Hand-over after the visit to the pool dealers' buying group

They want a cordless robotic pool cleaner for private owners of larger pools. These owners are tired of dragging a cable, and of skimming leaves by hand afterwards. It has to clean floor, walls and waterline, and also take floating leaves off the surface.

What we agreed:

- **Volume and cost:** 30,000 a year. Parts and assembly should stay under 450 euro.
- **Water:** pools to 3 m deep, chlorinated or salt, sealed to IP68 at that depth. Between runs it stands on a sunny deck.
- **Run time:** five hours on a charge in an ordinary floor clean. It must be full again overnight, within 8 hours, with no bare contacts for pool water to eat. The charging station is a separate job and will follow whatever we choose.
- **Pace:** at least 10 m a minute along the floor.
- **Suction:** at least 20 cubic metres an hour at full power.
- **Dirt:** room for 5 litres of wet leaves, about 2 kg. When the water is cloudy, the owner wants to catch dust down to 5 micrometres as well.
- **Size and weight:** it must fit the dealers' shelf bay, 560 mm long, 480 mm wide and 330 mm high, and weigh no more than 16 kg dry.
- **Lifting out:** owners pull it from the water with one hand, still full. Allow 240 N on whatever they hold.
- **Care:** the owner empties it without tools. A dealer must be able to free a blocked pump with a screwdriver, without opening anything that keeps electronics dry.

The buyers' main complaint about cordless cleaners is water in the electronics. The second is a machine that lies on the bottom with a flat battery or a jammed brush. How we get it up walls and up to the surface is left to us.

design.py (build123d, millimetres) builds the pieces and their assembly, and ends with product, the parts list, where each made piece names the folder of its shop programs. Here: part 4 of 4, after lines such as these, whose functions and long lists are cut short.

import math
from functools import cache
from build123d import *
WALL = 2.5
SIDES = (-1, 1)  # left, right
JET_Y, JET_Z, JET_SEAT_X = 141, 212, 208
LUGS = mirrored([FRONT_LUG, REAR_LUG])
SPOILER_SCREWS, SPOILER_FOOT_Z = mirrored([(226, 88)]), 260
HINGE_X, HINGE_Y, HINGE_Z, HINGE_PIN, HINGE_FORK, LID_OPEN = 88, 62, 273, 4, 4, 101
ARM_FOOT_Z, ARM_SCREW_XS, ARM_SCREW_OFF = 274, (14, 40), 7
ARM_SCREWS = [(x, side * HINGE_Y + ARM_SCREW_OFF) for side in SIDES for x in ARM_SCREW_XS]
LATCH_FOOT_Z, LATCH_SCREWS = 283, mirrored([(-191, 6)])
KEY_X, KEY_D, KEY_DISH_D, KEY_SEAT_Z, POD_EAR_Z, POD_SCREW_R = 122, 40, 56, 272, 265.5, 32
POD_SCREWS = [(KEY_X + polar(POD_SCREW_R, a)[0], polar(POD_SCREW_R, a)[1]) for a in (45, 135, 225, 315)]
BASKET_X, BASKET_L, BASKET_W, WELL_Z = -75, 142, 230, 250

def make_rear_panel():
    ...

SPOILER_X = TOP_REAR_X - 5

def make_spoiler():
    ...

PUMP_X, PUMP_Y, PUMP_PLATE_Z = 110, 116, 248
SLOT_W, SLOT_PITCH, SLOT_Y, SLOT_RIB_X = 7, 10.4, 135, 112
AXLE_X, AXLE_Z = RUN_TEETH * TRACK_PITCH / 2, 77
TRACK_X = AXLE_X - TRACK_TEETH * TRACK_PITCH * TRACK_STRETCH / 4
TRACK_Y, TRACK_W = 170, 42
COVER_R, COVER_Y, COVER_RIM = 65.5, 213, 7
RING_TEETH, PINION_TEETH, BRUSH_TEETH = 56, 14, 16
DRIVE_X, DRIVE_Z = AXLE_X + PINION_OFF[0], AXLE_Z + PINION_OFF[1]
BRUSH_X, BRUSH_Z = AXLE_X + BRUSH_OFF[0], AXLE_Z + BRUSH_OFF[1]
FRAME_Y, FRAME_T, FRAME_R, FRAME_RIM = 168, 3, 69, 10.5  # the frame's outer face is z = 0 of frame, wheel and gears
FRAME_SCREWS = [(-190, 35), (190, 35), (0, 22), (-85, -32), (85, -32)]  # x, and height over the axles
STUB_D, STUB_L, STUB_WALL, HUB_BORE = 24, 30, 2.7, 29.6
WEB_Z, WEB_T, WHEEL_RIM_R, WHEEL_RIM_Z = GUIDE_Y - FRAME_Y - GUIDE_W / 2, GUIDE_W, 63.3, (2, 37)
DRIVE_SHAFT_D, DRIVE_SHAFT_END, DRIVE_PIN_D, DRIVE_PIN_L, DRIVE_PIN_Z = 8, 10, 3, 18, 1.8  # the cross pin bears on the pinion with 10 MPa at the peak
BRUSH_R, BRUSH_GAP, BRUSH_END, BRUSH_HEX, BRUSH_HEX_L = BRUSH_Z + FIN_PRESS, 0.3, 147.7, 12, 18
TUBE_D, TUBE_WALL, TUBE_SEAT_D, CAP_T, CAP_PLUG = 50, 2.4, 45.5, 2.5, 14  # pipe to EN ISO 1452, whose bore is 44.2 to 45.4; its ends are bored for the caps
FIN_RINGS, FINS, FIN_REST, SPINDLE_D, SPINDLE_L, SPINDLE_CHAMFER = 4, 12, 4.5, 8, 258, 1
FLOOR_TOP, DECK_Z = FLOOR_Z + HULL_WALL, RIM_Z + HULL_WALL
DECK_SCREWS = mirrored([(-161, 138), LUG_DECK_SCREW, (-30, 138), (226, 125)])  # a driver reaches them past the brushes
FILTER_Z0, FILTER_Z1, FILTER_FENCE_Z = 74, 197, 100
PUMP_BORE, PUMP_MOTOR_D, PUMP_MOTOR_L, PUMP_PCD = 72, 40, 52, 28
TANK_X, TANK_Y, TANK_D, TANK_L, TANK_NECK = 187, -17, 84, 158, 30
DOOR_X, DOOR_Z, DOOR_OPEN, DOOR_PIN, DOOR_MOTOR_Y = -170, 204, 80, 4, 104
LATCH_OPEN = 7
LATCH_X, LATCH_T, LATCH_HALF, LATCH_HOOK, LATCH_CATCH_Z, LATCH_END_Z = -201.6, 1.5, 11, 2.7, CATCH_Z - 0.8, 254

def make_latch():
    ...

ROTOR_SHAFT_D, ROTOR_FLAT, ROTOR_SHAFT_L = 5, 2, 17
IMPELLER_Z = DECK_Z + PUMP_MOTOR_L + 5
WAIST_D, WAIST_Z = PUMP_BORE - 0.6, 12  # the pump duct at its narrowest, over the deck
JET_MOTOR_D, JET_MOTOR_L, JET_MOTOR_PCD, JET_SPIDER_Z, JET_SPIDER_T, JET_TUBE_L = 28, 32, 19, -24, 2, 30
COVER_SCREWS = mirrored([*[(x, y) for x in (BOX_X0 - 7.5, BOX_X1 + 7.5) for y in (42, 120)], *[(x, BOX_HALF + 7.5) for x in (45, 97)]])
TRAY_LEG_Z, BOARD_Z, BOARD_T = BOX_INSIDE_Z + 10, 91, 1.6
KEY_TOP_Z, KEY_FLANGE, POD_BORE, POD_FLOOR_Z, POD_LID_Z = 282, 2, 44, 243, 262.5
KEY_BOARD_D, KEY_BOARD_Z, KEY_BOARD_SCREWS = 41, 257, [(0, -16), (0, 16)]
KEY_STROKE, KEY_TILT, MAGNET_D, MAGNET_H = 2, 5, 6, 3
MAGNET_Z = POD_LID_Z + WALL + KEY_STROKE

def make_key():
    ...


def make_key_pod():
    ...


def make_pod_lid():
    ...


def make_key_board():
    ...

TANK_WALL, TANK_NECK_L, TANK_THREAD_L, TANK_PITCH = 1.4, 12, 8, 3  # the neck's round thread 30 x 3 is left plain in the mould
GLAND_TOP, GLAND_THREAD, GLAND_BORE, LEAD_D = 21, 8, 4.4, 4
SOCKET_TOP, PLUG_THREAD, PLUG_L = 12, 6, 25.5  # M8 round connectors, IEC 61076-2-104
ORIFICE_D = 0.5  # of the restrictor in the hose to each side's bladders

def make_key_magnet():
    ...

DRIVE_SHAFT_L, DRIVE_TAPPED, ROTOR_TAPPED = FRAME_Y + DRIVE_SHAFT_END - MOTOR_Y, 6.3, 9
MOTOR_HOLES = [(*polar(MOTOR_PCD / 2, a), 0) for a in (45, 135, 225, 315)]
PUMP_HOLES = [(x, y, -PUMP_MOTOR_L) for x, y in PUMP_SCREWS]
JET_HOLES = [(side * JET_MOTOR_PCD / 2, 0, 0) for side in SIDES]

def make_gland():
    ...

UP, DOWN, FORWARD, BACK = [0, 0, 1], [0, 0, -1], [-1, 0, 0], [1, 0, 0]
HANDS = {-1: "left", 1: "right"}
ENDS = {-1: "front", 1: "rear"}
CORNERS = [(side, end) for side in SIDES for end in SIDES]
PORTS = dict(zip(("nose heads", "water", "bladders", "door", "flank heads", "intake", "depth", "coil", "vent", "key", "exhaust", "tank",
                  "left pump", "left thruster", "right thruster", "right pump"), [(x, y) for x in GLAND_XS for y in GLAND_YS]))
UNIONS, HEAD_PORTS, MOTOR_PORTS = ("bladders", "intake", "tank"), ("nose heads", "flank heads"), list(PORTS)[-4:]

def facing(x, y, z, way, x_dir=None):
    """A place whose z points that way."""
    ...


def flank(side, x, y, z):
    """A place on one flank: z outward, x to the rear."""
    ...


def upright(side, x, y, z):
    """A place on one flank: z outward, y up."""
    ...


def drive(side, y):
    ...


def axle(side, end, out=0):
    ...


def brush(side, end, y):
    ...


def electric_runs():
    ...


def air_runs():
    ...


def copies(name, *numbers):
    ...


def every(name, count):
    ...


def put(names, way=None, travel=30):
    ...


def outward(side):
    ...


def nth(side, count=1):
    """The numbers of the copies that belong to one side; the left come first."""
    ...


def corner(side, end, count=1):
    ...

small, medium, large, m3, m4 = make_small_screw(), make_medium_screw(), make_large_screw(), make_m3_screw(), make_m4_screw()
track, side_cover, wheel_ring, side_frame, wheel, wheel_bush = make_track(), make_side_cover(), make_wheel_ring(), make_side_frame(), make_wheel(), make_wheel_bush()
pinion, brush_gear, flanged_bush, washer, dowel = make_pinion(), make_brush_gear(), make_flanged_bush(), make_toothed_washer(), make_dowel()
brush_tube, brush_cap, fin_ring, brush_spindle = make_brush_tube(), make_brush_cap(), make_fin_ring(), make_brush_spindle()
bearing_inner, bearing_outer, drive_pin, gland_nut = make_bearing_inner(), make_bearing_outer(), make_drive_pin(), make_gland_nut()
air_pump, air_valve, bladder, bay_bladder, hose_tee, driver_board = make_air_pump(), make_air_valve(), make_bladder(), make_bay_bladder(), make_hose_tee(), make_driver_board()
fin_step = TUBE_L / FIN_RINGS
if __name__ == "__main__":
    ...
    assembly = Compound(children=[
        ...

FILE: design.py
        *[flank(-1, HINGE_X, -side * HINGE_Y - 8, HINGE_Z) * dowel for side in SIDES],  # Hinge pin
        *[facing(x, y, ARM_FOOT_Z - WALL, DOWN) * small for x, y in ARM_SCREWS],  # Hinge screw
        Location() * make_latch(),  # Latch-1
        *[facing(x, y, LATCH_FOOT_Z - WALL, DOWN) * small for x, y in LATCH_SCREWS],  # Latch screw
        Location() * make_rear_panel(),  # Rear panel-1
        Pos(KEY_X, 0) * make_key(),  # Key-1
        Pos(KEY_X, 0, MAGNET_Z) * make_key_magnet(),  # Key magnet-1
        Pos(KEY_X, 0) * make_key_pod(),  # Key pod-1
        Pos(KEY_X, 0, POD_LID_Z) * make_pod_lid(),  # Pod lid-1
        facing(KEY_X, 0, POD_FLOOR_Z, DOWN) * make_gland(),  # Pod gland-1
        Pos(KEY_X, 0, POD_FLOOR_Z + WALL) * gland_nut,  # Pod locknut-1
        Pos(KEY_X, 0, KEY_BOARD_Z) * make_key_board(),  # Key board-1
        *[Pos(KEY_X + x, y, KEY_BOARD_Z + BOARD_T) * small for x, y in KEY_BOARD_SCREWS],  # Key board screw
        *[facing(x, y, POD_EAR_Z - WALL, DOWN) * small for x, y in POD_SCREWS],  # Pod screw
        Location() * make_spoiler(),  # Spoiler-1
        *[facing(x, y, SPOILER_FOOT_Z - WALL, DOWN) * medium for x, y in SPOILER_SCREWS],  # Spoiler screw

        *[upright(side, 0, FRAME_Y, AXLE_Z) * side_frame for side in SIDES],  # Side frame
        *[flank(side, x, FRAME_Y, AXLE_Z + z) * large for side in SIDES for x, z in FRAME_SCREWS],  # Frame screw
        *[brush(side, end, FRAME_Y) * flanged_bush for side, end in CORNERS],  # Brush bush
        *[brush(side, end, FRAME_Y) * brush_gear for side, end in CORNERS],  # Brush gear

        *[brush(side, end, BRUSH_GAP + CAP_T) * brush_tube for side, end in CORNERS],  # Brush tube
        *[brush(side, end, y) * Rot(X=turn) * brush_cap for side, end in CORNERS for y, turn in ((BRUSH_GAP, 180), (BRUSH_END, 0))],  # Brush cap
        *[brush(side, end, BRUSH_GAP + CAP_T + k * fin_step) * Rot(Z=FIN_REST + k * 180 / FINS) * fin_ring for side, end in CORNERS for k in range(FIN_RINGS)],  # Fin ring
        *[brush(-1, end, 0) * brush_spindle for end in SIDES],  # Brush spindle
        *[drive(side, FRAME_Y) * pinion for side in SIDES],  # Pinion
        *[drive(side, FRAME_Y + DRIVE_SHAFT_END + WALL) * washer for side in SIDES],  # Toothed washer
        *[drive(side, FRAME_Y + DRIVE_SHAFT_END + WALL + 0.5) * m4 for side in SIDES],  # Pinion screw
        *[axle(side, end) * wheel for side, end in CORNERS],  # Wheel
        *[axle(side, end) * wheel_bush for side, end in CORNERS],  # Wheel bush
        *[axle(side, end, STUB_L + WALL) * large for side, end in CORNERS],  # Wheel screw
        *[flank(side, 0, TRACK_Y, AXLE_Z) * track for side in SIDES],  # Track
        *[upright(side, 0, FRAME_Y, AXLE_Z) * bay_bladder for side in SIDES],  # Bay bladder
        *[flank(side, 0, COVER_Y, AXLE_Z) * side_cover for side in SIDES],  # Side cover
        *[flank(side, -TRACK_X, COVER_Y, AXLE_Z) * wheel_ring for side in SIDES],  # Wheel ring
    ])

    BLUE, GLOSS, BLACK, GREY = "#34597a paint", "#0c0d10 plastic", "#1b1c1f plastic", "#6d7278 plastic"
    made = {
        "Chassis": ("PP-GF30", BLACK), "Deck": ("PP-GF30", BLACK), "Side frame": ("PP-GF30", BLACK), "Fascia": ("ASA", BLACK),
        "Shell": ("ASA", BLUE), "Spoiler": ("ASA", BLUE), "Lid": ("PC-ABS", GLOSS), "Grip": ("PBT-GF30", "#0c0d10 paint"), "Rear panel": ("PC-ABS", GLOSS),
        "Left top louvre": ("ASA", BLACK), "Right top louvre": ("ASA", BLACK), "Left side louvre": ("ASA", BLACK), "Right side louvre": ("ASA", BLACK),
        "Bezel": ("ABS", "chrome"), "Rear grille": ("ASA", BLACK), "Sensor window": ("PC", GLOSS), "Side cover": ("ASA", GLOSS), "Wheel ring": ("ASA", "#35dde6 paint"),
        "Track": ("TPU", "#2c3036 plastic"), "Wheel": ("acetal (POM)", GREY), "Wheel bush": ("HDPE", "white plastic"), "Pinion": ("acetal (POM)", "white plastic"), "Brush gear": ("acetal (POM)", "white plastic"),
        "Brush tube": ("PVC", BLACK), "Brush cap": ("PVC", BLACK), "Fin ring": ("TPE", "#2c3036 plastic"), "Brush spindle": ("stainless steel 316", "stainless steel"),
        "Drain flap": ("silicone", "black rubber"), "Suction strip": ("TPE", "black rubber"), "Inlet flap": ("silicone", "light grey plastic"), "Float": ("foam", "white plastic"), "Nose float": ("foam", "white plastic"),
        "Dry box": ("PBT-GF30 V0", GREY), "Box cover": ("PBT-GF30 V0", GREY), "Box gasket": ("silicone", "#d9622b plastic"), "Seal housing": ("PPS-GF40", BLACK), "Tray": ("PC-ABS V0", "light grey plastic"),
        "Battery pad": ("foam", "black rubber"), "Port gasket": ("foam", "black rubber"), "Main board": ("FR4", "green plastic"), "Driver board": ("FR4", "green plastic"), "Key board": ("FR4", "green plastic"),
        "Key": ("silicone", "#2c3036 plastic"), "Key pod": ("PC", GREY), "Pod lid": ("PC", "clear"), "Pump duct": ("PP-GF30", BLACK), "Impeller": ("PP-GF30", BLACK),
        "Thruster duct": ("PP-GF30", BLACK), "Propeller": ("PP-GF30", BLACK), "Air tank": ("PET", "light grey plastic"), "Tank strap": ("PP-GF30", BLACK),
        "Skimmer door": ("PP-GF30", BLACK), "Hinge arm": ("PBT-GF30", BLACK), "Latch": ("acetal (POM)", GREY), "Trim weight": ("stainless steel 316", "stainless steel"),
        "Basket": ("PP", GREY), "Basket handle": ("PVC", GREY), "Fine filter frame": ("PP", "#35aab8 plastic"),
    }
    screws = {
        "TAPPING 2.9x9.5": ("Tray screw", "Board screw", "Bladder screw", "Coil screw", "Door motor screw", "Grille screw", "Hinge screw", "Latch screw", "Key board screw", "Pod screw"),
        "TAPPING 3.5x13": ("Housing screw", "Cover screw", "Box screw", "Deck screw", "Pump duct screw", "Thruster screw", "Strap screw", "Fascia screw", "Lug screw", "Tower screw", "Handle screw",
                           "Spoiler screw", "Intake screw"),
        "TAPPING 4.2x13": ("Frame screw", "Wheel screw"),
        "TAPPING 4.2x22": ("Weight screw",),
    }

    def bought(name, material, finish, grams, threads=()):
        return {"bought": name, "material": material, "finish": finish, "grams": grams, **({"threads": list(threads)} if threads else {})}

    def thread(male, d, pitch, x, y, start, end):
        return {"male": male, "d": d, "pitch": pitch, "from": [x, y, start], "to": [x, y, end]}

    def tapped(holes):
        return [thread(False, 3, 0.5, x, y, z, z + (7 if z else -7)) for x, y, z in holes]

    def connector(socket_name, plug_name, coding):
        return {socket_name: bought(f"panel socket connector M8, {coding}, IP68, rear thread M12 x 1.5 with sealing ring", "PBT-GF30", BLACK, 5,
                                    [port_thread, thread(True, 8, 1, 0, 0, SOCKET_TOP, SOCKET_TOP - PLUG_THREAD)]),
                plug_name: bought(f"moulded cable plug connector M8, {coding}, IP68", "PBT-GF30", BLACK, 4, [thread(False, 8, 1, 0, 0, 0, -PLUG_THREAD)])}

    steel = ("stainless steel 316", "stainless steel")
    drive_unit = "brushless planetary gear motor 42 mm, 24 V 15 W, 36:1, 110 rpm, 1 N m, Hall sensors and driver with current limit"
    pump_unit = "sealed oil-filled brushless pump motor 40 mm, 24 V 45 W, 2800 rpm, 0.14 N m, IPX8"
    jet_unit = "potted brushless thruster motor 28 mm, 24 V 15 W, 3000 rpm, 0.04 N m, IPX8"
    door_unit = "sealed brushless gear motor 22 mm, 24 V 2 W, 15 rpm, 0.3 N m, Hall end sensors and driver, IPX8"
    port_thread = thread(True, 12, 1.5, 0, 0, 0, -GLAND_THREAD)
    m3_part = bought("pan head screw M3 x 8 with locking patch, cross recess, A4", *steel, 0.7, [thread(True, 3, 0.5, 0, 0, 0, -8)])
    nut_part = bought("locknut M12 x 1.5, nylon", "PA6", "light grey plastic", 1, [thread(False, 12, 1.5, 0, 0, 0, 4)])
    pieces = {
        **{name: {"folder": name.lower().replace(" ", "_"), "material": material, "finish": finish} for name, (material, finish) in made.items()},
        **{name: {"bought": standard, "material": steel[0], "finish": steel[1]} for standard, names in screws.items() for name in names},
        "Drive motor": bought(drive_unit, "steel", "steel", 470, tapped(MOTOR_HOLES)),
        "Drive shaft": bought(drive_unit, *steel, 23, [thread(False, 4, 0.7, 0, 0, DRIVE_SHAFT_L, DRIVE_SHAFT_L - DRIVE_TAPPED)]),
        "Pump motor": bought(pump_unit, *steel, 300, tapped(PUMP_HOLES)),
        "Pump shaft": bought(pump_unit, *steel, 6, [thread(False, 3, 0.5, 0, 0, ROTOR_SHAFT_L, ROTOR_SHAFT_L - ROTOR_TAPPED)]),
        "Thruster motor": bought(jet_unit, *steel, 95, tapped(JET_HOLES)),
        "Thruster shaft": bought(jet_unit, *steel, 6, [thread(False, 3, 0.5, 0, 0, ROTOR_SHAFT_L, ROTOR_SHAFT_L - ROTOR_TAPPED)]),
        "Door motor": bought(door_unit, "PP-GF30", BLACK, 70), "Door shaft": bought(door_unit, *steel, 3),
        "Bearing outer ring": {"bought": "BEARING 608"}, "Bearing inner ring": {"bought": "BEARING 608"},
        "Shaft seal": bought("rotary shaft seal 8 x 18 x 7, type A, FKM", "rubber FKM", "black rubber", 3),
        "Housing O-ring": {"bought": "ORING 44x2", "material": "rubber EPDM"},
        "Sealing screw": bought("pan head sealing screw M3 x 8 with O-ring and locking patch, A4", *steel, 0.8, [thread(True, 3, 0.5, 0, 0, 0, -8)]),
        "Hinge pin": bought("centre-grooved pin ISO 8742 4 x 16, A4", *steel, 1.6), "Door pin": bought("half-length grooved pin ISO 8745 4 x 16, A4", *steel, 1.6),
        "Drive pin": bought("centre-grooved pin ISO 8742 3 x 18, A4", *steel, 1),
        **dict.fromkeys(("Pump motor screw", "Impeller screw", "Thruster motor screw", "Propeller screw"), m3_part),
        "Pinion screw": bought("pan head screw M4 x 8 with locking patch, cross recess, A4", *steel, 1.5, [thread(True, 4, 0.7, 0, 0, 0, -8)]),
        "Toothed washer": bought("toothed lock washer DIN 6797 A 4.3, A4", *steel, 0.1),
        "Brush bush": bought("flanged plain bush 16 x 18 x 17, flange 24, polyethylene", "HDPE", "dark grey plastic", 1.1),
        "Battery": bought("lithium-ion battery pack 7S4P 18650, 25.2 V 10.4 Ah 262 Wh, 15 A, with protection board and thermistor", "lithium-ion cells", "#2f6fc0 plastic", 1450),
        "Charging coil": bought("potted inductive charging receiver, coil on ferrite with rectifier, CC-CV charger and heat sink, 29.4 V 75 W, IP68", "aluminium", "black anodised aluminium", 230),
        "Air pump": bought("brushless diaphragm air pump 27 mm, 24 V 4 W, 3 L/min, 2 bar, with driver", "steel", "steel", 75),
        "Air valve": bought("miniature solenoid air valve, stainless, normally closed, 24 V 2 W", "stainless steel 430", "stainless steel", 45),
        "Bladder": bought("welded air bladder 0.4 L with through tube and relief valve 0.05 bar", "TPU", "light grey plastic", 24),
        "Bay bladder": bought("welded air bladder 0.6 L with one spigot", "TPU", "light grey plastic", 35),
        "Tank cap": bought("screw cap 30 x 3 with seal, hose nipple 4 mm and relief valve 2.5 bar", "PP", "white plastic", 11, [thread(False, TANK_NECK, TANK_PITCH, 0, 0, 0, -TANK_THREAD_L)]),
        "Air intake": bought("air inlet filter with ePTFE membrane, water entry over 0.6 bar, hose nipple 4 mm", "PP", "white plastic", 3),
        "Exhaust valve": bought("check valve M12 x 1.5 with sealing ring, for hose 4 mm", "acetal (POM)", "white plastic", 3, [port_thread]),
        "Box vent": bought("pressure relief vent M12 x 1.5 with sealing ring, opens outward at 0.1 bar, IP68", "PBT-GF30", BLACK, 3, [port_thread]),
        "Hose tee": bought("barbed tee connector for hose 4 mm", "acetal (POM)", "white plastic", 0.3),
        "Hose restrictor": bought(f"barbed in-line orifice restrictor {ORIFICE_D} mm, connector for hose 4 mm", "acetal (POM)", "white plastic", 0.2),
        "Key magnet": bought("ferrite disc magnet 6 x 3", "ferrite", "dark grey plastic", 0.4),
        "Pod gland": bought("cable gland M12 x 1.5 with sealing ring, cable 3.5 to 7 mm, nylon, IP68", "PA6", "light grey plastic", 4, [port_thread]),
        "Bulkhead union": bought("push-in bulkhead union for hose 4 mm, M12 x 1.5 with sealing ring", "acetal (POM)", "white plastic", 3, [port_thread]),
        **connector("Socket", "Cable plug", "3 pins, A-coded, 4 A"), **connector("Head socket", "Head plug", "4 pins, A-coded, 4 A"), **connector("Coil socket", "Coil plug", "4 pins, D-coded, 4 A"),
        **connector("Key socket", "Key plug", "5 pins, B-coded, 3 A"), **connector("Door socket", "Door plug", "6 pins, A-coded, 1.5 A"),
        "Locknut": nut_part, "Pod locknut": nut_part,
        "Water sensor": bought("optical water level sensor M12 x 1.5 with sealing ring, 3.3 V, IP68", "PC", "clear", 5, [port_thread]),
        "Depth sensor": bought("gel-filled pressure sensor M12 x 1.5 with sealing ring, 2 bar absolute, I2C, 3.3 V, IP68", "PPS-GF40", BLACK, 4, [port_thread]),
        "Ranging head": bought("potted ultrasonic ranging head, 24 V 0.3 W, RS485, IPX8", "ABS", BLACK, 18),
        "Basket mesh": bought("woven filter mesh 180 micrometre", "PP", "light grey plastic", 9),
        "Fine filter fleece": bought("needled filter fleece 5 micrometre nominal, passes 400 L of air a m2 and s at 200 Pa", "PP", "white plastic", 12),  # its windows pass 36 m3/h of water at 5 kPa
    }
    pieces["Air tank"]["threads"] = [thread(True, TANK_NECK, TANK_PITCH, 0, 0, TANK_L / 2 + TANK_NECK_L, TANK_L / 2 + TANK_NECK_L - TANK_THREAD_L)]

    bodies = {"frame": ["Chassis-1"], "lid": ["Lid-1", "Latch-1", *every("Hinge arm", 2), *every("Hinge pin", 2), *every("Hinge screw", 4), *every("Latch screw", 2)],
              "door": ["Skimmer door-1", "Door pin-1", "Door shaft-1"],
              "basket": ["Basket-1", "Basket mesh-1", "Basket handle-1", *every("Inlet flap", 2), *every("Handle screw", 2)],
              "fine filter": ["Fine filter frame-1", "Fine filter fleece-1"]}
    joints = [
        {"name": "lid", "type": "hinge", "on": "frame", "moves": "lid", "at": [HINGE_X, 0, HINGE_Z], "axis": [0, 1, 0], "range": [0, LID_OPEN], "after": {"latch": LATCH_OPEN}, "holds_by": "hand"},
        {"name": "skimmer door", "type": "hinge", "on": "frame", "moves": "door", "at": [DOOR_X, 0, DOOR_Z], "axis": [0, -1, 0], "range": [0, DOOR_OPEN]},
        {"name": "basket", "type": "slide", "on": "frame", "moves": "basket", "at": [BASKET_X, 0, WELL_Z], "axis": UP, "range": [0, 230], "comes_out": True, "holds_by": "hand", "after": {"latch": LATCH_OPEN, "lid": LID_OPEN}},
        {"name": "fine filter", "type": "slide", "on": "frame", "moves": "fine filter", "at": [BASKET_X, 0, FILTER_Z1], "axis": UP, "range": [0, 228], "comes_out": True, "holds_by": "hand", "after": {"latch": LATCH_OPEN, "lid": LID_OPEN, "basket": 230}},
    ]
    drives = [{"joint": "skimmer door", "by": ["Door motor-1", "Door shaft-1"], "rated": 0.3, "peak": 0.6, "speed": 90}]
    couples, box_steps, deck_steps, side_steps, brush_steps = [], [], [], [], []
    joins = [
        ["Suction strip-1", "Chassis-1", "snap"], ["Battery pad-1", "Battery-1", "glue"], ["Port gasket-1", "Fascia-1", "glue"],
        ["Rear panel-1", "Deck-1", "snap"], ["Key magnet-1", "Key-1", "press"], ["Pod lid-1", "Key pod-1", "weld"],
        ["Door pin-1", "Skimmer door-1", "press"], ["Basket mesh-1", "Basket-1", "weld"], ["Fine filter fleece-1", "Fine filter frame-1", "weld"],
        ["Left side louvre-1", "Shell-1", "weld"], ["Right side louvre-1", "Shell-1", "weld"],
        *[[f"Sensor window-{n}", "Shell-1" if n < 3 else "Fascia-1", "glue"] for n in range(1, 5)], *[[f"Ranging head-{n}", f"Sensor window-{n}", "glue"] for n in range(1, 5)],
    ]

    def hinge(name, at, axis, members):
        bodies[name] = members
        joints.append({"name": name, "type": "hinge", "on": "frame", "moves": name, "at": list(at), "axis": axis})

    for side, hand in HANDS.items():
        n, out, into = nth(side)[0], outward(side), outward(-side)
        one = lambda *names: [f"{name}-{n}" for name in names]
        hinge(f"{hand} drive", (DRIVE_X, side * FRAME_Y, DRIVE_Z), [0, -1, 0], one("Drive shaft", "Bearing inner ring", "Drive pin", "Pinion", "Toothed washer", "Pinion screw"))
        hinge(f"{hand} pump", (PUMP_X, side * PUMP_Y, IMPELLER_Z), UP, one("Pump shaft", "Impeller", "Impeller screw"))
        hinge(f"{hand} thruster", (JET_SEAT_X, side * JET_Y, JET_Z), BACK, one("Thruster shaft", "Propeller", "Propeller screw"))
        drives += [{"joint": f"{hand} drive", "by": one("Drive motor", "Drive shaft"), "rated": 1.0, "peak": 1.5, "speed": 660},
                   {"joint": f"{hand} pump", "by": one("Pump motor", "Pump shaft"), "rated": 0.14, "peak": 0.18, "speed": 16800},
                   {"joint": f"{hand} thruster", "by": one("Thruster motor", "Thruster shaft"), "rated": 0.04, "peak": 0.08, "speed": 18000}]
        joins += [[f"Drain flap-{n}", "Chassis-1", "snap"], [f"Inlet flap-{n}", "Basket-1", "snap"], [*one("Hinge pin", "Hinge arm"), "press"],
                  [*one("Bearing outer ring", "Seal housing"), "press"], [*one("Bearing inner ring", "Drive shaft"), "glue"], [*one("Drive pin", "Drive shaft"), "press"],
                  *[[seal, f"Seal housing-{n}", "press"] for seal in copies("Shaft seal", *nth(side, 2))], [*one("Wheel ring", "Side cover"), "snap"],
                  *[[f"Side cover-{n}", holder, "snap"] for holder in [*one("Side frame"), *copies("Wheel bush", *nth(side, 2))]]]
        wheels = {end: f"Wheel-{corner(side, end)[0]}" for end in SIDES}
        couples += [{"follows": f"{hand} rear wheel", "drive": f"{hand} drive", "ratio": PINION_TEETH / RING_TEETH, "between": [wheels[1], f"Pinion-{n}"]},
                    {"follows": f"{hand} front wheel", "drive": f"{hand} rear wheel", "between": [wheels[-1], wheels[1]], "belt": f"Track-{n}"}]
        for end, where in ENDS.items():
            k, caps, rings = corner(side, end)[0], copies("Brush cap", *corner(side, end, 2)), copies("Fin ring", *corner(side, end, FIN_RINGS))
            spindle = copies("Brush spindle", *nth(end)) if side < 0 else []  # it floats in both halves
            hinge(f"{hand} {where} wheel", (end * AXLE_X, side * (FRAME_Y + WEB_Z), AXLE_Z), [0, -1, 0], [wheels[end]])
            hinge(f"{hand} {where} brush", (end * BRUSH_X, side * FRAME_Y, BRUSH_Z), [0, -1, 0], [f"Brush gear-{k}", f"Brush tube-{k}", *caps, *rings, *spindle])
            couples += [{"follows": f"{hand} {where} brush", "drive": f"{hand} {where} wheel", "ratio": RING_TEETH / BRUSH_TEETH, "between": [f"Brush gear-{k}", wheels[end]]}]
            joins += [[f"Brush bush-{k}", f"Side frame-{n}", "press"], *[[cap, f"Brush tube-{k}", "glue"] for cap in caps], *[[fins, f"Brush tube-{k}", "press"] for fins in rings]]
            brush_steps += [{"group": f"{hand} {where} roller", "steps": [put(f"Brush tube-{k}"), put(caps[0], into), *[put(fins, out, 150) for fins in rings], put(caps[1], out)]}]
        box_steps += [
            {"group": f"{hand} cartridge", "steps": [put(one("Seal housing")), *[put(seal, into) for seal in copies("Shaft seal", *nth(side, 2))], put(one("Bearing outer ring", "Bearing inner ring"), into),
                                                     put(one("Housing O-ring"), into), put(one("Drive motor", "Drive shaft"), into, 45), put(copies("Sealing screw", *nth(side, 4)), out, 12),
                                                     put(one("Drive pin"), [round(v, 4) for v in Plane(drive(side, 0)).x_dir], 16)]},
            put(f"@{hand} cartridge", out, 100), put(copies("Housing screw", *nth(side, 2)), out, 16)]
        deck_steps += [
            put(one("Pump motor", "Pump shaft"), UP, 60), put(copies("Pump motor screw", *nth(side, 3)), DOWN, 12), put(one("Impeller"), UP), put(one("Impeller screw"), UP, 12),
            {"group": f"{hand} thruster", "steps": [put(one("Thruster duct")), put(one("Thruster motor", "Thruster shaft"), FORWARD), put(copies("Thruster motor screw", *nth(side, 2)), BACK),
                                                    put(one("Propeller"), BACK), put(one("Propeller screw"), BACK, 12)]},
            put(f"@{hand} thruster", UP, 110), put(copies("Thruster screw", n, n + 2), UP, 16),
            put(one("Pump duct"), UP, 110), put(copies("Pump duct screw", *nth(side, 2)), UP, 100), put(f"{hand.capitalize()} top louvre-1", UP)]
        side_steps += [
            put(copies("Brush gear", *nth(side, 2)), out, 70), put(one("Pinion"), out), put(one("Toothed washer"), out), put(one("Pinion screw"), out, 15),
            put(list(wheels.values()), out, 45), put(copies("Wheel bush", *nth(side, 2)), out, 45), put(copies("Wheel screw", *nth(side, 2)), out, 16), put(one("Track"), out, 50),
            put(one("Bay bladder"), out, 55),
            {"group": f"{hand} cover", "steps": [put(one("Side cover")), put(one("Wheel ring"), out, 15)]}, put(f"@{hand} cover", out, 50)]

    order = [
        put("Chassis-1"), put([*every("Drain flap", 2), "Suction strip-1"], DOWN, 12),
        put(every("Trim weight", 2), UP, 130), put(every("Weight screw", 4), UP, 140), put("Charging coil-1", UP, 145), put(every("Coil screw", 2), UP, 140),
        {"group": "dry box", "steps": [
            put("Dry box-1"), put("Battery-1", UP, 120), put("Battery pad-1", UP, 70), put([*every("Air pump", 2), *every("Air valve", 2)], UP, 125),
            put("Tray-1", UP, 115), put(every("Tray screw", 4), UP, 115), put(["Main board-1", *every("Driver board", 2)], UP, 55), put(every("Board screw", 12), UP, 55),
            put(every("Hose tee", 3), UP), *box_steps, put("Box gasket-1", UP, 10),
            {"group": "box cover", "steps": [
                put("Box cover-1"),
                put([*every("Bulkhead union", len(UNIONS)), *every("Socket", len(MOTOR_PORTS)), *every("Head socket", 2), "Key socket-1", "Door socket-1", "Coil socket-1",
                     "Water sensor-1", "Depth sensor-1", "Box vent-1", "Exhaust valve-1"], UP, 12),
                put(every("Locknut", len(PORTS)), DOWN, 12)]},
            put("@box cover", UP, 20), put(every("Cover screw", len(COVER_SCREWS)), UP, 16)]},
        put("@dry box", UP, 145), put(every("Box screw", 4), UP, 35), put(["Nose float-1", "Float-1"], UP, 70),
        {"group": "deck", "steps": [
            put("Deck-1"), *deck_steps,
            {"group": "tank", "steps": [put("Air tank-1"), put("Tank cap-1", [0, 1, 0], 12)]}, put("@tank", UP, 130), put("Tank strap-1", UP, 60), put(every("Strap screw", 2), UP, 16),
            put(every("Bladder", 2), UP, 120), put(every("Bladder screw", 4), UP, 12), put("Air intake-1", UP), put("Intake screw-1", UP, 16),
            {"group": "fascia", "steps": [
                put("Fascia-1"), put(copies("Sensor window", 3, 4), FORWARD, 10), put(copies("Ranging head", 3, 4), BACK, 40), put("Skimmer door-1", FORWARD, 70), put("Door pin-1", outward(-1), 20),
                put(["Door motor-1", "Door shaft-1"], outward(1), 20), put(every("Door motor screw", 2), BACK, 12), put("Port gasket-1", BACK, 10)]},
            put("@fascia", UP, 130), put(every("Fascia screw", 2), UP, 16), put("Grip-1", UP, 35), put(every("Tower screw", 2), DOWN, 125)]},
        put("@deck", UP, 130), put(every("Deck screw", len(DECK_SCREWS)), DOWN, 155),
        put([*every("Cable plug", len(MOTOR_PORTS)), "Head plug-1", "Door plug-1", "Coil plug-1"], UP, 120), put(["Hose tee-4", *every("Hose restrictor", 2)], UP, 70),  # straight down, with the top still open
        {"group": "shell", "steps": [
            put("Shell-1"), *[{"put": [f"{hand.capitalize()} side louvre-1"], "path": [[0, -4 * side, 0], [0, 0, -110]]} for side, hand in HANDS.items()],
            put(copies("Sensor window", 1, 2), outward(-1), 10), put(copies("Ranging head", 1, 2), outward(1), 20), put("Spoiler-1", UP, 25), put(every("Spoiler screw", 2), DOWN, 20)]},
        put("@shell", UP, 170), put(every("Lug screw", len(LUGS)), UP, 16), put(["Head plug-2", "Key plug-1"], UP, 140),
        put(every("Bezel", 2), BACK, 50), put(every("Rear grille", 2), BACK, 50), put(every("Grille screw", 4), BACK, 50),
        {"group": "fine filter", "steps": [put("Fine filter frame-1"), put("Fine filter fleece-1", UP, 160)]}, put("@fine filter", UP, 230),
        {"group": "basket", "steps": [put("Basket-1"), put("Basket mesh-1", UP, 180), put(every("Inlet flap", 2), UP, 175), put("Basket handle-1", UP, 25),
                                      *[put(f"Handle screw-{nth(side)[0]}", outward(side), 16) for side in SIDES]]},
        put("@basket", UP, 230),
        {"group": "lid", "steps": [
            put("Lid-1"), *[step for n in (1, 2) for step in ({"group": f"hinge {n}", "steps": [put(f"Hinge arm-{n}"), put(f"Hinge pin-{n}", outward(-1), 16)]}, put(f"@hinge {n}", DOWN))],
            put(every("Hinge screw", 4), DOWN, 12), put("Latch-1", DOWN), put(every("Latch screw", 2), DOWN, 12)]},
        put("@lid", UP, 70),
        {"group": "rear panel", "steps": [
            put("Rear panel-1"), {"group": "key", "steps": [put("Key-1"), put("Key magnet-1", DOWN, 10)]}, put("@key", DOWN, 20),
            {"group": "key pod", "steps": [put("Key pod-1"), put("Pod gland-1", DOWN, 12), put("Pod locknut-1", UP), put("Key board-1", UP, 20), put(every("Key board screw", 2), UP, 22),
                                           put("Pod lid-1", UP, 12)]},
            put("@key pod", DOWN), put(every("Pod screw", 4), DOWN, 12)]},
        {"put": ["@rear panel"], "turn": {"at": [SPOILER_X, 0, 270], "axis": [0, 1, 0], "angle": 15}, "path": [[-12, 0, 4], [0, 0, 70]]},  # its tail goes under the spoiler first
        *[step for side, hand in HANDS.items() for step in (
            {"group": f"{hand} frame", "steps": [put(copies("Side frame", *nth(side))), put(copies("Brush bush", *nth(side, 2)), outward(side), 20)]},
            put(f"@{hand} frame", outward(side)), put(copies("Frame screw", *nth(side, len(FRAME_SCREWS))), outward(side), 16))],
        *brush_steps,
        *[step for end, where in ENDS.items() for step in (
            {"group": f"{where} brush", "steps": [put(f"@left {where} roller"), put(copies("Brush spindle", *nth(end)), outward(1), 135), put(f"@right {where} roller", outward(1), 135)]},
            put(f"@{where} brush", DOWN, 95))],
        *side_steps,
    ]

    product = {
        "name": "Cordless tracked robotic pool cleaner",
        "yearly": 30000,
        "pieces": pieces, "bodies": bodies, "joins": joins, "joints": joints, "couples": couples, "drives": drives,
        "limbs": [{"name": "latch", "of": "Latch-1", "box": [[LATCH_X - 3, -LATCH_HALF - 1, LATCH_END_Z - 1], [LATCH_X + 3, LATCH_HALF + 1, LATCH_FOOT_Z - 4]],
                   "at": [LATCH_X + LATCH_T / 2, 0, LATCH_FOOT_Z - 4], "axis": [0, -1, 0], "range": [0, LATCH_OPEN]},
                  {"name": "key", "of": "Key-1", "box": [[-12, -12, MAGNET_Z - 1], [12, 12, KEY_TOP_Z + 1]], "with": ["Key magnet-1"],
                   "at": [KEY_X - KEY_D / 2 + 2, 0, KEY_TOP_Z - 2], "axis": [0, 1, 0], "range": [0, KEY_TILT]}],  # its top bulges in until it meets the pod's lid
        "stops": [{"joint": "skimmer door", "at": 0, "between": ["Skimmer door-1", "Fascia-1"]},
                  {"joint": "lid", "at": 0, "between": ["Lid-1", "Basket-1"]}, {"joint": "lid", "at": LID_OPEN, "between": ["Hinge arm-1", "Rear panel-1"]},
                  {"joint": "basket", "at": 0, "between": ["Basket-1", "Deck-1"]}, {"joint": "fine filter", "at": 0, "between": ["Fine filter frame-1", "Chassis-1"]}],
        "rolls": {"along": FORWARD, "wheels": [["left rear wheel", "Wheel-2"]], "driven_by": "left rear wheel"},  # all four wheels run on the tracks, which lie on the floor
        "tools": [{"on": "Basket-1", "at": [BASKET_X, 0, 160], "payload_kg": 2}],  # five litres of wet leaves
        # Supply: the pack gives 25.2 V (29.4 V full), 15 A at most, through the main board's 15 A fuse. The coil charges it with 2.6 A,
        #   through a switch that the controller opens when the pack's thermistor reads under 0 or over 45 C.
        # Motor rail, 25.2 V, 9.2 A rated and 13 A with every motor at its peak, behind the main board's switch (there is no stop button;
        #   the key opens it at any depth, and the water sensor out of the water):
        #   each track motor (own driver, 1 A, 1.5 A peak), each air pump (own driver, 0.2 A), each valve (0.1 A, own transistor), the door motor
        #   (own driver, 0.2 A) and each pair of ranging heads (RS485) have a plug on the main board;
        #   each driver board runs its side's pump motor (2.4 A, 3.1 A peak) and thruster (0.75 A, 1.5 A peak) without position sensors,
        #   by bridges of 8 A that measure each phase's current, which the board's controller limits.
        # Logic rail, 3.3 V 0.5 A, from the main board's step-down converter: controller, inertial unit, water, depth and tank sensors, key board with the radio.
        # Air: the left pump draws through the intake, afloat or on the dock, and charges the tank's 0.7 L to 1.8 bar. The left valve lets this
        #   into the four bladders: 0.8 L at a depth of 3 m, 1.2 L at the surface, where the pump fills them to 2 L and charges the tank again.
        #   A restrictor in the hose to each side shares the air evenly and keeps it from running to the higher side, so that the robot rises upright.
        #   The right valve and pump empty them overboard for the dive. Each hose is cut at its union
        # Skimming: with the pumps at 0.7 of their speed and 3 to 8 N from both thrusters together, the water stands between z = 220 and 240 in the mouth.
        "cables": [*electric_runs(), *air_runs()],
        "order": order,
        "show": [
            {"move": {"key": KEY_TILT}, "seconds": 0.2},
            {"move": {"key": 0}, "seconds": 0.2},
            {"move": {"left drive": 1080, "right drive": 1080, "left pump": 2160, "right pump": 2160}, "seconds": 2, "steady": True},
            {"move": {"skimmer door": DOOR_OPEN, "left thruster": 1800, "right thruster": 1800, "left pump": 3600, "right pump": 3600}, "seconds": 1.5, "steady": True},
            {"move": {"skimmer door": 0, "latch": LATCH_OPEN}, "seconds": 0.5},
            {"move": {"lid": LID_OPEN}, "seconds": 1},
            {"move": {"basket": 170}, "seconds": 1},
        ],
        "spec": {"size": [500, 428, 298], "grams": 14000, "volts": 25.2, "watts": 50, "ip": 68, "run_hours": 5,
                 "flows": [flow for side in SIDES for flow in (  # through each pump, from the clean side of the filters, and through each thruster
                     {"of": "water", "bar": 0.1, "in": [PUMP_X, side * (PUMP_Y - PUMP_MOTOR_D / 2 - 10), DECK_Z + WAIST_Z + 4], "out": [PUMP_X - 20, side * SLOT_Y, PUMP_PLATE_Z + 25]},
                     {"of": "water", "bar": 0.03, "in": [JET_SEAT_X - JET_TUBE_L + 2, side * (JET_Y + JET_MOTOR_D / 2 + 6), JET_Z + 6], "out": [JET_SEAT_X + 25, side * JET_Y, JET_Z + 7]})],
                 "loads": [{"on": "Grip-1", "newtons": 240, "way": FORWARD, "at": [-226, 0, 276]}]},  # lifted out, full of water
    }
